We want to add a steel lunch box to the range, for schoolchildren and office people who carry a cooked lunch in a bag. It has to go in the lunch bag we already sell, whose pocket is 200 x 140 x 75 mm, with the box shut. It should hold at least 750 ml to the brim and weigh no more than 360 g empty. People want to keep two solid foods apart, with the smaller side anywhere from half the box down to a third, and the split has to stay where they put it.

Stew and dressing go in there too, so it mustn't leak when it lies upside down for ten minutes, and a 50 N push on an end or the top must not open it. A child has to manage it: no more than 35 N of finger force to shut or open. The lid comes right off, everything that touches food comes apart by hand for washing, and the closure shouldn't leave loose bits to lose. No plastic against the food, please; steel or food-grade rubber only. It goes through the dishwasher, into a freezer at -18 °C, and takes food straight off the boil.

Plan on 100,000 a year. We're a normal housewares firm: presses, spinning, welding, brazing, polishing and a toolroom here, and regular suppliers for plastics, rubber, castings, glass, wire goods, turned parts, fasteners and printing.

# The design

**What keeps the stew in**

The hard part is the seal. A lid that passes the upside-down test needs rubber pressed all round the rim, and a child has to produce that pressure with 35 N. Everything else is a light steel box that fits the pocket.

I start with the gasket force. The rim is about 483 mm round. A flat silicone ring 4 mm thick, squeezed by 0.9 mm under a rounded rim, needs roughly 1.5 MPa x 0.22 x 2 mm = 0.66 N/mm, or 320 N in all. A small lip that folds over needs far less. I settle on about 0.25 N/mm, or 120 N.

A push-on lid held by friction would have to resist that 120 N, and the user would have to pull it off again, so it fails the 35 N limit. A hinge with one latch keeps the lid on the box, which the brief rules out. That leaves a loose lid with separate clips.

Clips on the long sides would support the longer edges better. But each finger tab stands about 11 mm beyond the lid, which takes the width to 145 mm, and the pocket has 140. On the short ends the tabs use length, where there is room. So there are two clips, one on each end, pulling about 60 N each when shut. The price is lower pressure in the middle of the long sides, and the lid has to be stiff there.

**The box and its lid**

The body is 152 x 114 mm over the walls and 52.5 mm high. The inner plan is 163 cm²; times 52 mm, less the bottom radius and the raised floor, that gives 833 ml. I draw it in one piece, because a folded and welded box has seams that hold food. At this volume the draw tools are justified. The corners are R31, so the depth is only 1.7 corner radii, and the bottom edge is R8, which also wipes clean.

Body, lid and divider are 304 stainless, 0.5 mm thick, and together weigh about 300 g. In 0.6 mm they would gain 60 g and the box would reach 385 g, over the limit. Thin sheet needs shape: the floor has a panel raised 0.8 mm, and the rim is curled outward into a 2.5 mm bead. The bead stiffens the mouth, hides the cut edge and gives the gasket a smooth round crest.

The lid is drawn too, then restruck. A ridge 5.5 mm wide and 4.5 mm high runs round its edge. Underneath, the ridge is the gasket's channel; on top, it is what the clips work against. With the skirt and its curled edge it forms the frame that carries the load along the long sides. The skirt has 0.4 mm of play a side on the rim.

The gasket is 40 Shore A silicone, compression moulded: a solid ring 4 mm high with a 1.3 mm lip. The rim's crest meets the lip 0.6 mm outside its tip line, and still 0.2 mm outside with the lid pushed fully across. So the rim always folds the lip toward the food, and pressure from inside presses it on. Small barbs hold the ring in its channel without glue, and it pulls out for washing.

**Two clips a child can work**

Each clip is a wire bail that swings up from the end wall, with a lever on its free ends. The lever's nose drops into the corner between the lid's ridge and the sunk field inside it. Pressing the tab outward and down turns the nose there like a cam. The lid carries no clip parts and stays plain.

From slack, the nose drives the lid down about 2.1 mm relative to the bail's pivot, then gives back 1 mm as the tab lands on the ridge. I estimate the pull at dead centre at 110 N and size the pieces for 130 N; the tightest tolerances may bring 135 N, which the margins cover. The work is about ½ x 110 N x 2.1 mm = 116 N·mm. The finger, 18 mm from the bore, travels 14 mm over the same 45 degrees, so it needs a mean of 8 N before friction. With friction I estimate a peak of 14 N wet and 25 N dry.

The tab's end is 22 mm from the bore and overlaps the bail's bar by 1 mm, so an open lever can't turn right round. Folded in over the bar, the tab stops on the bracket's knuckle. It meets it about 80 degrees off the lever's own line, so it rests there and doesn't wedge. Folded in from below, it meets the end wall, and the loose bail swings out.

The nose's heel stands 1.8 mm inboard of the bore. The bail's pull therefore turns the tab down onto the ridge even if a push on the end lifts the toe off the ridge. That decides the 50 N requirement. The cost is a lever that rests 27 degrees past dead centre, so the clip gives back more squeeze than I would like.

The bail is 2.4 mm spring wire in 301 stainless. Its legs are cranked to pass about 2 mm outside the lid's curled edge and then reach in over the ridge. The crank also makes it the clip's spring. The worst bend lies 13.8 mm off the line of pull: 65 N x 13.8 mm / 1.36 mm³, times 1.4 for the tight bend, is about 930 MPa. Hard 301 springs back from about 1350. Wire of 2.0 mm would see over 1500 and stay bent.

Hooking the wire into holes in the end wall would be simplest, but the pivot is 13.7 mm below the rim, so the holes would leak. Instead a 0.8 mm strap with a half-round knuckle traps the wire against the wall. Four projection welds hold it. The upward share of 130 N is 116 N, or 29 N a weld. The pull also leans inward, so it doesn't peel the strap off.

The levers are injection moulded in polypropylene, which stands detergent and boiling water. With the lid off, though, a bail can swing in over the rim, and its lever then hangs about 17 mm into the box. Each wire end sits 4 mm deep in the bore: 65 N / (4 x 2.4 mm) = 6.8 MPa at the peak, about 3 MPa when shut.

**Keeping two foods apart**

Grooves in the walls would fix the divider's positions and hold food. So the divider grips smooth walls: a plate with a folded foot, and a folded wing at each side that springs against the long wall. Free, each wing stands about 1 mm too wide. I estimate 23 N a side, so oily friction is 2 x 23 x 0.15 = 7 N, against about 6 N when the box stands on end with a full two-thirds side above the divider. The divider is notched, folded and cut off in a progressive die, and the rib is sunk afterwards.

**Putting it together**

There are no catalogue parts; wire, rubber and plastic pieces come to our drawings.

1. Polish and wash body and lid.
2. Lay each bail in its bracket, locate the bracket from the rim in a jig and weld all four projections in one shot. Clean off the tint and passivate.
3. Spread the bail's legs 4 mm a side on a wedge and let them snap into the lever. No plastic is near the welding, and the lever then stays captive.
4. Press the gasket into the lid, stand the divider in the body, lay the lid on and work both clips.

**Check against the brief**

- Pocket: met. Shut, it is 184 x 125 x 64 mm over tabs and lid, with play.
- 750 ml: met, 833 ml.
- 360 g: met, 325 g.
- Upside down for ten minutes: to be tested. Nominal squeeze is 0.9 of 5.3 mm, or 17%, and about 15% in the middle of the long sides. A dry rim that grips the lip may leave only 10%. This is the weakest point.
- 50 N push: to be tested. I estimate that an end push opens a clip at 68 to 80 N, and that the lid's top bears at least 280 N before the clips go slack.
- 35 N finger force: to be tested on a dry lid, because the friction is an estimate. Nominally it is 14 to 25 N to shut and 12 to 23 N to open. The tightest tolerance on a dry lid sets the tab's length: with a tab 3 mm shorter, pressed 15 mm from the bore, I estimate 38 N to shut, which is over the limit. At 18 mm it is 38 N x 15 / 18 = 32 N.
- Split from half to a third: met. The smaller side goes down to 26% at one end and 16% at the other.
- Split stays put: missed in a jolted bag, on the friction above. It beats the still load by only 1 N, which a jolt in the bag uses up, so the wings need more grip; how much is still to be worked out.
- Lid off, no loose clip parts: met.
- Apart by hand: missed as long as a lever can dip in the food, because it stays captive on its bail. The catch below cures that too.
- No plastic on food: missed, because an open clip can dip its lever in the food. The clip needs a catch that holds the open bail outside the rim; a steel lever would still dip in the food and not come off for washing. The gasket's silicone has to be ordered in a food grade.
- Dishwasher and freezer: to be tested. Polypropylene turns brittle in the cold, so a lever knocked straight from the freezer is the risk; the levers need an impact-modified grade. The curled edges can hold a little wash water.
- Food straight off the boil: missed with the lid shut, because the steam has no safe way out.

Other trade-offs remain. The divider parts solids only; liquid passes round it. Its wings can spread the long rims by up to 0.4 mm a side, so the skirt brushes there as the lid goes on. Food shut in hot will lift the lid against the clips and vent steam. That can scald a child, so before release the lid needs a silicone valve in its middle, away from the hands, that opens before the lid lifts and that a finger can raise to let air in, or the vacuum over cooled food would hold the lid down. Its lip and preload have still to be worked out: it must stay shut under 52 mm of stew, about 0.5 kPa, and open well below 120 N / 163 cm², about 7 kPa, where the lid can start to lift. It has to be tested with hot food and upside down, and it adds a piece to wash and a second place that could leak. The model doesn't have the valve yet. The lever is thick at its throat and may show a slight sink mark.

design.py (build123d, millimetres) builds the pieces and their assembly, and ends with product, the parts list, where each made piece names the folder of its shop programs. Its other words: bodies: what moves as one, the first standing still; joins: how the copies of a body hold; joints: a tree, each at 0 in the pose drawn; after: joints that move first; holds_by: the pair that keeps a setting, or hand, or load; lifts_off: kept on by its weight, or free to be pulled out; loose: taken away before the rest moves; flexible: thin and springy; stops: copies that meet at the end of a range; order: each copy with the way it comes from, and how far; show: about six seconds of the product at work; bends: pressed aside as the other moves; carries: the load of its use; yearly: how many are made in a year; spec: the ratings, loads, sizes and flows of such a product; turn: leaves its place by turning.

FILE: design.py
from itertools import accumulate
from math import acos, asin, atan2, cos, degrees, radians, sin, sqrt, tan

from build123d import *


# Body
SHEET = 0.5
LENGTH, WIDTH, HEIGHT = 152, 114, 52.5
CORNER_R, BOTTOM_R = 31, 8
ROLL_D, ROLL_ANGLE = 2.5, 300  # rolled edges of body and lid
FLOOR_INSET, FLOOR_RISE, FLOOR_FLANK, FLOOR_BLEND = 16, 0.8, 65, 3  # raised panel that stiffens the floor

# Lid
LID_HEIGHT = 11
LID_PLAY = 0.4  # a side, between skirt and rim
RIDGE_WIDTH, RIDGE_HEIGHT, RIDGE_R = 5.5, 4.5, 1.5
BEAD_LENGTH, BEAD_SPAN, BEAD_CORNER = 103, 62, 6.5  # along the crest
BEAD_WIDTH, BEAD_HEIGHT, BEAD_FLANK, BEAD_BLEND = 4.6, 1.3, 45, 2
SKIRT = ROLL_D + LID_PLAY  # how far the skirt's outside stands beyond the body's wall

# Gasket: a solid ring in the lid's channel; the rim folds its small lip toward the food and beds in the lip's root
GASKET_BACK, GASKET_R, GASKET_DRAFT, BARB, BARB_GRIP = 4, 1, 3, 1.2, 0.25
LIP_HEIGHT, LIP_ROOT, LIP_R = 1.3, 1.1, 0.25
GASKET_WIDTH, GASKET_HEIGHT = RIDGE_WIDTH - 2 * SHEET, GASKET_BACK + LIP_HEIGHT
SQUEEZE = 0.9  # while each shut clip pulls with 60 N
CLIP_GIVE = 1.05  # what that pull takes up besides: 0.3 of play in the pivots, and the spring of bail, wall and lid

# Divider
DIVIDER_X, DIVIDER_HEIGHT, DIVIDER_PLAY = -18, 46.5, 0.3
RIB_LENGTH, RIB_WIDTH, RIB_CORNER, RIB_DEPTH, RIB_FLANK, RIB_Z = 88, 8, 3, 1.2, 50, 36
WING, WING_TIP, WING_TUCK, WING_LEAD = 11, 4, 20, 9  # leaf springs with turned-in tips and slanted lower edges
WING_BITE, WING_PRESS = 0.1, 0.9  # how far their crests stand beyond the long walls as drawn, and how much further when free
FOOT_WIDTH, FOOT_LENGTH, FLAP_CORNER, FOLD_R, RELIEF = 80, 12, 2.5, 1, 1.5
PLATE_HALF, PLATE_CORNER = WIDTH / 2 - SHEET - DIVIDER_PLAY, BOTTOM_R - SHEET - DIVIDER_PLAY
PLATE_BOTTOM = DIVIDER_PLAY - FLOOR_RISE  # beside the foot, the plate follows the floor down
FOLD_ROOT, WING_BOTTOM = FOLD_R + 2 * SHEET, BOTTOM_R + RELIEF
WING_POINTS = [Vector(PLATE_HALF - FOLD_ROOT, 0), Vector(PLATE_HALF, 0), Vector(PLATE_HALF + DIVIDER_PLAY + WING_BITE, WING)]
WING_POINTS.append(WING_POINTS[-1] + Vector(0, WING_TIP).rotate(Axis.Z, WING_TUCK))

# Bracket
STRAP, STRAP_WIDTH, STRAP_HEIGHT, STRAP_CORNER = 0.8, 17, 20, 2
WELD_PITCH, WELD_D, WELD_DENT = 12.5, 2, 0.25  # dimples that push weld projections out toward the wall

# Bail: the clip's spring, which is bent shut and sprung over its lever
WIRE, BAIL_WIDTH, WIRE_R = 2.4, 24, 3
LEGS, LEG_SLANTS = (9.5, 15.5, 15.5), (0, 41, 140)  # the three straights of a leg, and their angles from plumb
PIN_LENGTH, PIN_CHAMFER = 6.5, 0.3  # inturned ends that carry the lever
BORE = WIRE + 0.3  # in knuckle and lever

# Lever, about its bore and as it lies when shut: heel on the lid's field, toe against the ridge, tab on the ridge toward -x
LEVER_WIDTH, HUB_R, EDGE_R, DRAFT = 19, 3, 0.7, 1
NOSE_LENGTH, NOSE_FRONT, NOSE_BACK, SOLE_SLOPE = 7.7, 3.8, 2.8, 8
HEEL_R, TOE_R, THROAT_R = 1, 2, 1.7
TAB_LENGTH, TAB_CORNER, NECK_LENGTH, DIP_R = 22, 5, 7, 15
NECK_SLOPE, PAD_SLOPE, UNDER_SLOPE = 22, 5, 4
DISH_RADII, DISH_AT, DISH_DEPTH = (8, 20), 6, 0.4  # the spheroid that scoops an oval for the thumb
POCKETS = ((-0.4, 4.7), (-5.9, 6.2))  # x and depth of the cores in nose and throat
POCKET_SIZE, POCKET_PITCH, POCKET_R = (3, 6.8), 8.3, 0.8  # wide enough for a brush
TAB_CLEAR, TAB_SLACK, TAB_DEAD, BAIL_OVER = 115, 72, 27, 148  # the tab's tilts as the clip is shut, and the bail's swing
HEEL = Vector(NOSE_BACK - HEEL_R, 0, HEEL_R - NOSE_LENGTH)  # inboard of the bore, so that the pull alone holds the tab down
TOE = Vector(TOE_R - NOSE_FRONT, 0, HEEL.Z + TOE_R - HEEL_R + (HEEL.X + NOSE_FRONT - TOE_R) * tan(radians(SOLE_SLOPE)))

TAB_HANGS, TAB_FOLDED = -50, -155  # the tab's tilts as the open clip hangs, and as the tab meets the end wall
LID_AT, LID_AXIS, LID_SKEW = Vector(42.5, 24.5, 55.8), Vector(-8, 5, 100).normalized(), -44
LID_LIFT = 35

LEG_POINTS = list(accumulate((Vector(0, 0, -leg).rotate(Axis.Y, slant) for leg, slant in zip(LEGS, LEG_SLANTS)), initial=Vector()))
REACH = LEG_POINTS[-1]  # from the bracket's pivot to the lever's bore


def toggle(tilt):
    """The bail's swing and the height of the lid's field over the pivot, while the nose bears on field and ridge."""
    heel, toe, radii = HEEL.rotate(Axis.Y, tilt), TOE.rotate(Axis.Y, tilt), RIDGE_R + TOE_R
    climb = min(max(toe.Z - heel.Z + HEEL_R + RIDGE_R - RIDGE_HEIGHT, 0), radii * cos(radians(tilt + SOLE_SLOPE)))  # of the toe, up the ridge's round edge
    inward = BORE / 2 + RIDGE_WIDTH - SKIRT - RIDGE_R + sqrt(radii**2 - climb**2) - toe.X
    up = sqrt(REACH.length**2 - inward**2)
    return 180 + degrees(atan2(inward, up) - atan2(-REACH.X, -REACH.Z)), up + heel.Z - HEEL_R


RIDGE_Z = HEIGHT + GASKET_HEIGHT - SQUEEZE - CLIP_GIVE + SHEET  # top of the shut lid; truly higher by the clips' give
PIVOT = Vector(-(LENGTH + BORE) / 2, 0, RIDGE_Z - RIDGE_HEIGHT - toggle(0)[1])

# With the lid off, a bail swings until its legs lean on the rim
TO_RIM = Vector(SHEET - (LENGTH + ROLL_D) / 2, 0, HEIGHT - ROLL_D / 2) - PIVOT
RIM_OFFSET = LEGS[0] * sin(radians(LEG_SLANTS[1])) - (WIRE + ROLL_D) / 2
BAIL_SWING = 180 - LEG_SLANTS[1] + degrees(atan2(TO_RIM.X, TO_RIM.Z) + asin(RIM_OFFSET / TO_RIM.length))

# The divider slides until it wedges in the body's round corners
STRAIGHT = LENGTH / 2 - CORNER_R
DIVIDER_ENDS = (-STRAIGHT - sqrt(2 * CORNER_R * DIVIDER_PLAY), STRAIGHT - WING)

LID_SQUARE_Z = LID_AT.dot(LID_AXIS) / LID_AXIS.Z
LID_CHORD = LID_AT - Vector(0, 0, LID_SQUARE_Z)
LID_PIVOT = LID_AT + (LID_AXIS.cross(LID_CHORD) / tan(radians(LID_SKEW / 2)) - LID_CHORD) / 2


def clips_at(swing, tilt):
    """Joint values with both bails at this swing and both tabs at this tilt."""
    lever = tilt - TAB_HANGS - swing
    return {"near bail": swing, "near lever": lever, "far bail": swing - BAIL_SWING, "far lever": lever + BAIL_SWING - 360}


def lid_under(tilt):
    """The lid's slide under levers at this tilt."""
    return PIVOT.Z + toggle(tilt)[1] + RIDGE_HEIGHT - LID_HEIGHT - LID_SQUARE_Z


def pressed_to(tilt):
    return {**clips_at(toggle(tilt)[0], tilt), "lid.slide": lid_under(tilt)}


def outline(out=0):
    """The body's plan, grown by out on every side."""
    with BuildSketch() as plan:
        RectangleRounded(LENGTH + 2 * out, WIDTH + 2 * out, CORNER_R + out)
    return plan.sketch


def level(part, z):
    """The edges that lie flat at height z."""
    return part.edges().filter_by(Plane.XY).filter_by_position(Axis.Z, z - 0.01, z + 0.01)


def rolled_edge(out, angle=ROLL_ANGLE, radius=ROLL_D / 2):
    """The outward curl on a wall that ends at z = 0."""
    with BuildPart() as roll:
        with BuildSketch(Plane.XZ.shift_origin((LENGTH / 2 + out - SHEET + radius, 0, 0))):
            with BuildLine():
                outer = CenterArc((0, 0), radius, 180, -angle)
                inner = CenterArc((0, 0), radius - SHEET, 180, -angle)
                Line(outer @ 0, inner @ 0)
                Line(outer @ 1, inner @ 1)
            make_face()
        sweep(path=outline(out).wire())
    return roll.part


def body_shell():
    with BuildPart() as shell:
        extrude(outline(), HEIGHT - ROLL_D / 2)
        fillet(level(shell, 0), BOTTOM_R)
        extrude(outline(-FLOOR_INSET), FLOOR_RISE, mode=Mode.SUBTRACT)
        draft(shell.faces(Select.LAST).filter_by(Plane.XY, reverse=True), Plane.XY, -FLOOR_FLANK)
        fillet(shell.edges(Select.LAST).filter_by(Plane.XY), FLOOR_BLEND)
        offset(amount=-SHEET, openings=shell.faces().sort_by(Axis.Z)[-1])
    return shell.part


def make_body():
    with BuildPart() as body:
        add(body_shell())
        add(Pos(Z=HEIGHT - ROLL_D / 2) * rolled_edge(0))
    return body.part


def lid_shell():
    field = LID_HEIGHT - RIDGE_HEIGHT
    with BuildPart() as shell:
        extrude(Pos(Z=ROLL_D / 2) * outline(SKIRT), LID_HEIGHT - ROLL_D / 2)
        extrude(Pos(Z=field) * outline(SKIRT - RIDGE_WIDTH), RIDGE_HEIGHT, mode=Mode.SUBTRACT)
        fillet(level(shell, LID_HEIGHT), RIDGE_R)
        fillet(level(shell, field), RIDGE_R - SHEET)
        with BuildSketch(Plane.XY.offset(field)):
            RectangleRounded(BEAD_LENGTH + BEAD_WIDTH, BEAD_SPAN + BEAD_WIDTH, BEAD_CORNER + BEAD_WIDTH / 2)
            RectangleRounded(BEAD_LENGTH - BEAD_WIDTH, BEAD_SPAN - BEAD_WIDTH, BEAD_CORNER - BEAD_WIDTH / 2, mode=Mode.SUBTRACT)
        extrude(amount=BEAD_HEIGHT)
        draft(shell.faces(Select.LAST).filter_by(Plane.XY, reverse=True), Plane.XY.offset(field), BEAD_FLANK)
        fillet(shell.edges(Select.LAST).filter_by(Plane.XY), BEAD_BLEND)
        offset(amount=-SHEET, openings=shell.faces().sort_by(Axis.Z)[0])
    return shell.part


def make_lid():
    with BuildPart() as lid:
        add(lid_shell())
        add(Pos(Z=ROLL_D / 2) * Rot(X=180) * rolled_edge(SKIRT))
    return lid.part


def make_gasket():
    """Hangs from the roof of the lid's channel, at z = 0."""
    with BuildPart() as gasket:
        with BuildSketch(Plane.XZ.shift_origin((LENGTH / 2 + SKIRT - RIDGE_WIDTH / 2, 0, -GASKET_BACK / 2))) as ring:
            Trapezoid(GASKET_WIDTH, GASKET_BACK / 2, 90 - GASKET_DRAFT, align=(Align.CENTER, Align.MIN))
            fillet(ring.vertices().group_by(Axis.Y)[-1], GASKET_R)
            mirror(about=Plane.XZ)
            SlotOverall(GASKET_WIDTH + 2 * BARB_GRIP, BARB)
            with Locations((0, LIP_R - LIP_HEIGHT - GASKET_BACK / 2)):
                lip = Polygon((0, 0), (LIP_ROOT, 2 * LIP_HEIGHT), (0, 2 * LIP_HEIGHT), align=None, mode=Mode.PRIVATE)
            offset(lip, LIP_R, mode=Mode.ADD)
        sweep(path=outline().wire())
    return gasket.part


def ribbed_sheet(width, height):
    """The divider's plate before its outline is cut."""
    with BuildPart() as sheet:
        with Locations((0, DIVIDER_HEIGHT / 2)):
            Box(width, height, RIB_WIDTH, align=(Align.CENTER, Align.CENTER, Align.MIN))
        with BuildSketch(), Locations((0, RIB_Z)):
            RectangleRounded(RIB_LENGTH, RIB_WIDTH, RIB_CORNER)
        extrude(amount=RIB_DEPTH, mode=Mode.SUBTRACT)
        draft(sheet.faces(Select.LAST).filter_by(Plane.XY, reverse=True), Plane.XY, -RIB_FLANK)
        fillet(sheet.edges(Select.LAST).filter_by(Plane.XY), FOLD_R)
        offset(amount=-SHEET, openings=sheet.faces().filter_by_position(Axis.Z, 2 * RIB_DEPTH, RIB_WIDTH))
    return sheet.part


def flap(corners, width):
    """Sheet that is folded up from the plate; its outer face runs through the corners."""
    with BuildPart() as folded:
        with BuildSketch(Plane.XZ):
            with BuildLine():
                FilletPolyline(*corners, radius=FOLD_R + SHEET)
                offset(amount=SHEET, side=Side.LEFT)
            make_face()
        extrude(amount=width / 2, both=True)
    return folded.part


def make_divider():
    """Lies on its face, with the foot's sole at y = 0; rib, wings and foot rise toward +z."""
    tip = WING_POINTS[-1].Y
    with BuildPart() as wing:
        add(flap(WING_POINTS, 2 * DIVIDER_HEIGHT))
        with BuildSketch(Plane.YZ) as side:
            Polygon((WING_BOTTOM, 0), (DIVIDER_HEIGHT, 0), (DIVIDER_HEIGHT, tip), (WING_BOTTOM + WING_LEAD, tip), (WING_BOTTOM, FOLD_ROOT), align=None)
            fillet(side.vertices().group_by(Axis.Y)[-1], FLAP_CORNER)
        extrude(amount=WIDTH, mode=Mode.INTERSECT)
    with BuildPart() as divider:
        add(ribbed_sheet(WIDTH, 2 * DIVIDER_HEIGHT))
        with BuildSketch() as plate:  # fills the body's section, but for a relief at each end of a fold
            with Locations((0, PLATE_BOTTOM)):
                Rectangle(2 * PLATE_HALF, BOTTOM_R - PLATE_BOTTOM, align=(Align.CENTER, Align.MIN))
            fillet(plate.vertices().group_by(Axis.Y)[0], PLATE_CORNER)
            with Locations((0, BOTTOM_R)):
                Rectangle(2 * (PLATE_HALF - FOLD_ROOT), DIVIDER_HEIGHT - BOTTOM_R, align=(Align.CENTER, Align.MIN))
            Rectangle(FOOT_WIDTH + 2 * RELIEF, 2 * FOLD_ROOT, mode=Mode.SUBTRACT)
        extrude(amount=2 * RIB_DEPTH, mode=Mode.INTERSECT)
        add(wing)
        mirror(wing.part, Plane.YZ)
        add(flap([(-FOLD_ROOT, 0), (0, 0), (0, FOOT_LENGTH)], FOOT_WIDTH), rotation=(0, 0, -90))
        fillet(level(divider, FOOT_LENGTH).filter_by(Axis.Y), FLAP_CORNER)
    return divider.part


def strap(length, width):
    """Lies on the wall at z = 0, with the knuckle along y; the weld projections are drawn as pressed, and melt flat."""
    root_r = 2 * STRAP
    rise = acos((root_r - BORE / 2) / (root_r + BORE / 2))
    with BuildPart() as strip:
        with BuildSketch(Plane.XZ):
            with BuildLine():
                pad = Line((length / 2, 0), ((root_r + BORE / 2) * sin(rise), 0))
                root = JernArc(pad @ 1, pad % 1, root_r, -degrees(rise))
                mirror(about=Plane.YZ)
                JernArc(root @ 1, root % 1, BORE / 2, 2 * degrees(rise))
                offset(amount=STRAP, side=Side.RIGHT)
            make_face()
        extrude(amount=width / 2, both=True)
        for face, mode in ((0, Mode.ADD), (STRAP, Mode.SUBTRACT)):
            with Locations((0, 0, face - WELD_DENT / 2)), GridLocations(WELD_PITCH, WELD_PITCH, 2, 2):
                Cone(WELD_D / 4, WELD_D / 2, WELD_DENT, mode=mode)
    return strip.part


def make_bracket():
    with BuildPart() as bracket:
        add(strap(STRAP_HEIGHT, STRAP_WIDTH))
        ends = bracket.edges().filter_by(Axis.Z).group_by(Axis.X)
        fillet(ends[0] + ends[-1], STRAP_CORNER)
    return bracket.part


def bail_corners():
    """From end to end."""
    leg = [p - Vector(0, BAIL_WIDTH / 2) for p in (*LEG_POINTS, REACH + Vector(0, PIN_LENGTH))]
    return [*leg[::-1], *(Vector(p.X, -p.Y, p.Z) for p in leg)]


def make_bail():
    """Hangs from its middle bar, which lies on the y axis."""
    with BuildPart() as bail:
        with BuildLine() as path:
            FilletPolyline(*bail_corners(), radius=WIRE_R)
        with BuildSketch(Plane(path.wire() @ 0, z_dir=path.wire() % 0)):
            Circle(WIRE / 2)
        sweep(path=path.wire())
        chamfer(bail.faces().filter_by(GeomType.PLANE).edges(), PIN_CHAMFER)
    return bail.part


def make_lever():
    stop = Vector(RIDGE_R - RIDGE_WIDTH - NOSE_FRONT, RIDGE_HEIGHT - NOSE_LENGTH)  # the ridge's outer edge, where the tab lands
    under = Vector(1, tan(radians(UNDER_SLOPE)))
    with BuildPart() as lever:
        with BuildSketch(Plane.XZ):
            with BuildLine():
                heel = CenterArc((HEEL.X, HEEL.Z), HEEL_R, -90 - SOLE_SLOPE, 90 + SOLE_SLOPE - DRAFT)
                hub = CenterArc((0, 0), HUB_R, 0, 90 + NECK_SLOPE)
                Line(heel @ 1, hub @ 0)
                neck = PolarLine(hub @ 1, NECK_LENGTH, direction=hub % 1)
                dip = JernArc(neck @ 1, neck % 1, DIP_R, PAD_SLOPE - NECK_SLOPE)
                pad = PolarLine(dip @ 1, TAB_LENGTH / 2, direction=dip % 1)
                toe = CenterArc((TOE.X, TOE.Z), TOE_R, 180 + DRAFT, 90 - DRAFT - SOLE_SLOPE)
                Line(toe @ 1, heel @ 0)
                throat = stop + under * (RIDGE_WIDTH - RIDGE_R - THROAT_R * tan(radians(DRAFT)))
                tip = throat - under * TAB_LENGTH
                FilletPolyline(toe @ 0, throat, tip, radius=THROAT_R)
                Line(tip, pad @ 1)
            make_face()
        extrude(amount=LEVER_WIDTH, both=True)
        with BuildSketch():
            RectangleRounded(2 * TAB_LENGTH, LEVER_WIDTH, TAB_CORNER)
        extrude(amount=2 * NOSE_LENGTH, both=True, mode=Mode.INTERSECT)
        fillet(lever.faces().filter_by(Plane.XZ).edges().filter_by(Axis.Z, reverse=True), EDGE_R)
        dish = Plane.XZ.from_local_coords(pad @ 0 + Vector(-DISH_AT, DISH_RADII[0] - DISH_DEPTH).rotate(Axis.Z, PAD_SLOPE))
        with BuildSketch(Plane(dish)):
            Ellipse(*DISH_RADII)
            split(bisect_by=Plane.YZ)
        revolve(axis=Axis(dish, (0, 1, 0)), mode=Mode.SUBTRACT)
        for x, depth in POCKETS:
            with BuildSketch(Plane((x, 0, -NOSE_LENGTH))), GridLocations(0, POCKET_PITCH, 1, 2):
                RectangleRounded(*POCKET_SIZE, 1.5 * POCKET_R)
            extrude(amount=depth, taper=DRAFT, mode=Mode.SUBTRACT)
            fillet(lever.edges(Select.LAST).group_by(Axis.Z)[-1], POCKET_R)
        Cylinder(BORE / 2, LEVER_WIDTH, rotation=(90, 0, 0), mode=Mode.SUBTRACT)
    return lever.part


if __name__ == "__main__":
    bracket, bail, lever = make_bracket(), make_bail(), make_lever()
    clips = [(Rot(Z=0), 0), (Rot(Z=180), BAIL_SWING)]
    askew = Location(LID_AT, LID_AXIS, LID_SKEW)
    assembly = Compound(children=[
        Location() * make_body(),  # Body-1
        askew * make_lid(),  # Lid-1
        askew * Pos(Z=LID_HEIGHT - SHEET) * make_gasket(),  # Gasket-1
        Pos(DIVIDER_X, 0, SHEET + FLOOR_RISE) * Plane.YZ.location * make_divider(),  # Divider-1
        *[end * Pos(-LENGTH / 2, 0, PIVOT.Z) * Rot(Y=-90) * bracket for end, _ in clips],  # Bracket
        *[end * Pos(PIVOT) * Rot(Y=swing) * bail for end, swing in clips],  # Bail
        *[end * Pos(PIVOT + REACH.rotate(Axis.Y, swing)) * Rot(Y=TAB_HANGS) * lever for end, swing in clips],  # Lever
    ])

steel = {"material": "stainless steel 304", "finish": "stainless steel"}
product = {
    "name": "Stainless lunch box",
    "yearly": 100000,
    "pieces": {
        "Body": {"folder": "body", **steel},
        "Lid": {"folder": "lid", **steel},
        "Gasket": {"folder": "gasket", "material": "silicone", "finish": "light grey rubber"},  # 40 Shore A
        "Divider": {"folder": "divider", **steel, "flexible": True},  # only its wings and plate spring, by under 1 mm a side
        "Bracket": {"folder": "bracket", **steel},
        "Bail": {"folder": "bail", **steel, "material": "stainless spring steel 301"},
        "Lever": {"folder": "lever", "material": "PP", "finish": "#9ed662 plastic"},
    },
    "bodies": {"box": ["Body-1", "Bracket-1", "Bracket-2"], "lid": ["Lid-1", "Gasket-1"], "divider": ["Divider-1"],
               "near bail": ["Bail-1"], "near lever": ["Lever-1"], "far bail": ["Bail-2"], "far lever": ["Lever-2"]},
    "joins": [["Bracket-1", "Body-1", "weld"], ["Bracket-2", "Body-1", "weld"],  # four projection welds each
              ["Gasket-1", "Lid-1", "press"]],  # pushed in by hand and held by its barbs; it pulls out for washing
    "joints": [
        # The lid is free, and the hand moves it; only its skirt guides it, over the last 6 mm
        {"name": "lid", "type": "turn-slide", "on": "box", "moves": "lid", "at": LID_PIVOT, "axis": [0, 0, 1], "about": LID_AXIS,
         "range": {"slide": [lid_under(TAB_DEAD), LID_LIFT], "turn": [0, -LID_SKEW]}, "loose": True,
         "after": {"lid.slide": LID_LIFT, "lid.turn": -LID_SKEW, "far bail": -BAIL_SWING}},
        # The wings' friction, more than its weight, keeps the divider in; it pulls out upward
        {"name": "divider", "type": "slide", "on": "box", "moves": "divider", "at": [DIVIDER_X, 0, HEIGHT / 2], "axis": [1, 0, 0],
         "range": [x - DIVIDER_X for x in DIVIDER_ENDS], "holds_by": ["Divider-1", "Body-1"], "lifts_off": True},
        # Open, bails and levers swing freely until a tab meets bracket or wall; shut, gasket and bail hold each lever past dead centre, its tab on the ridge
        {"name": "near bail", "type": "hinge", "on": "box", "moves": "near bail", "at": PIVOT, "axis": [0, 1, 0],
         "range": [0, BAIL_SWING], "holds_by": "hand"},
        {"name": "near lever", "type": "hinge", "on": "near bail", "moves": "near lever", "at": PIVOT + REACH, "axis": [0, 1, 0],
         "range": [clips_at(0, TAB_FOLDED)["near lever"], 360 - BAIL_SWING],
         "holds_by": "hand"},
        {"name": "far bail", "type": "hinge", "on": "box", "moves": "far bail", "at": PIVOT.rotate(Axis.Z, 180), "axis": [0, -1, 0],
         "range": [-BAIL_SWING, 0], "after": {"far lever": BAIL_SWING - 360}, "holds_by": "hand"},
        {"name": "far lever", "type": "hinge", "on": "far bail", "moves": "far lever", "axis": [0, -1, 0],
         "at": (PIVOT + REACH.rotate(Axis.Y, BAIL_SWING)).rotate(Axis.Z, 180),
         "range": [clips_at(0, TAB_FOLDED)["far lever"], 0], "after": {"far bail": -BAIL_SWING}, "holds_by": "hand"},
    ],

    "stops": [{"joint": "near bail", "at": BAIL_SWING, "between": ["Bail-1", "Body-1"]},
              {"joint": "far bail", "at": 0, "between": ["Bail-2", "Body-1"]}],
    "bends": [["Gasket-1", "Body-1"]],  # the rim folds the lip over
    "order": [
        {"put": ["Body-1"]},
        {"put": ["Bail-1"], "from": [-1, 0, 0], "travel": 30},  # each bail comes in its bracket, in the welding jig
        {"put": ["Bracket-1"], "path": [[-6, 0, 0], [0, 0, 40]]},
        {"put": ["Bail-2"], "from": [1, 0, 0], "travel": 30},
        {"put": ["Bracket-2"], "from": [1, 0, 0], "travel": 30},
        {"put": ["Lever-1", "Lever-2"], "from": [0, 0, 1], "travel": 40},  # a wedge springs the legs apart, and their ends snap into the bore
        {"put": ["Divider-1"], "from": [0, 0, 1], "travel": 60},
        {"group": "lid", "steps": [{"put": ["Lid-1"]},
                                   {"put": ["Gasket-1"], "from": -Location(LID_AT, LID_AXIS, LID_SKEW).z_axis.direction, "travel": 20}]},
        {"put": ["@lid"], "from": [0, 0, 1], "travel": 30},
    ],

    "show": [
        {"move": {"lid.slide": LID_LIFT}, "seconds": 0.6},
        {"move": {"lid.turn": -LID_SKEW, "far lever": BAIL_SWING - 360, "divider": -2 * DIVIDER_X}, "seconds": 1.1},
        {"move": {"far bail": -BAIL_SWING}, "seconds": 0.7},
        {"move": {"lid.slide": lid_under(TAB_SLACK)}, "seconds": 0.7},
        {"move": clips_at(BAIL_OVER, TAB_CLEAR), "seconds": 1.2},
        {"move": pressed_to(TAB_SLACK), "seconds": 0.5},
        *[{"move": pressed_to(tilt), "seconds": 0.12, "steady": True} for tilt in reversed(range(0, TAB_SLACK, 6))],
    ],
    "carries": [{"on": ["Body-1"], "newtons": 10}],  # a full box
    "spec": {"grams": 325, "use": "hand-held, dishwasher", "celsius": [-20, 100], "drop_mm": 1000,
             "loads": [{"joint": "near lever", "newtons": 32}, {"on": "Bracket-1", "newtons": 130, "way": [0.5, 0, 1]}]},  # a clip's pull at dead centre
}
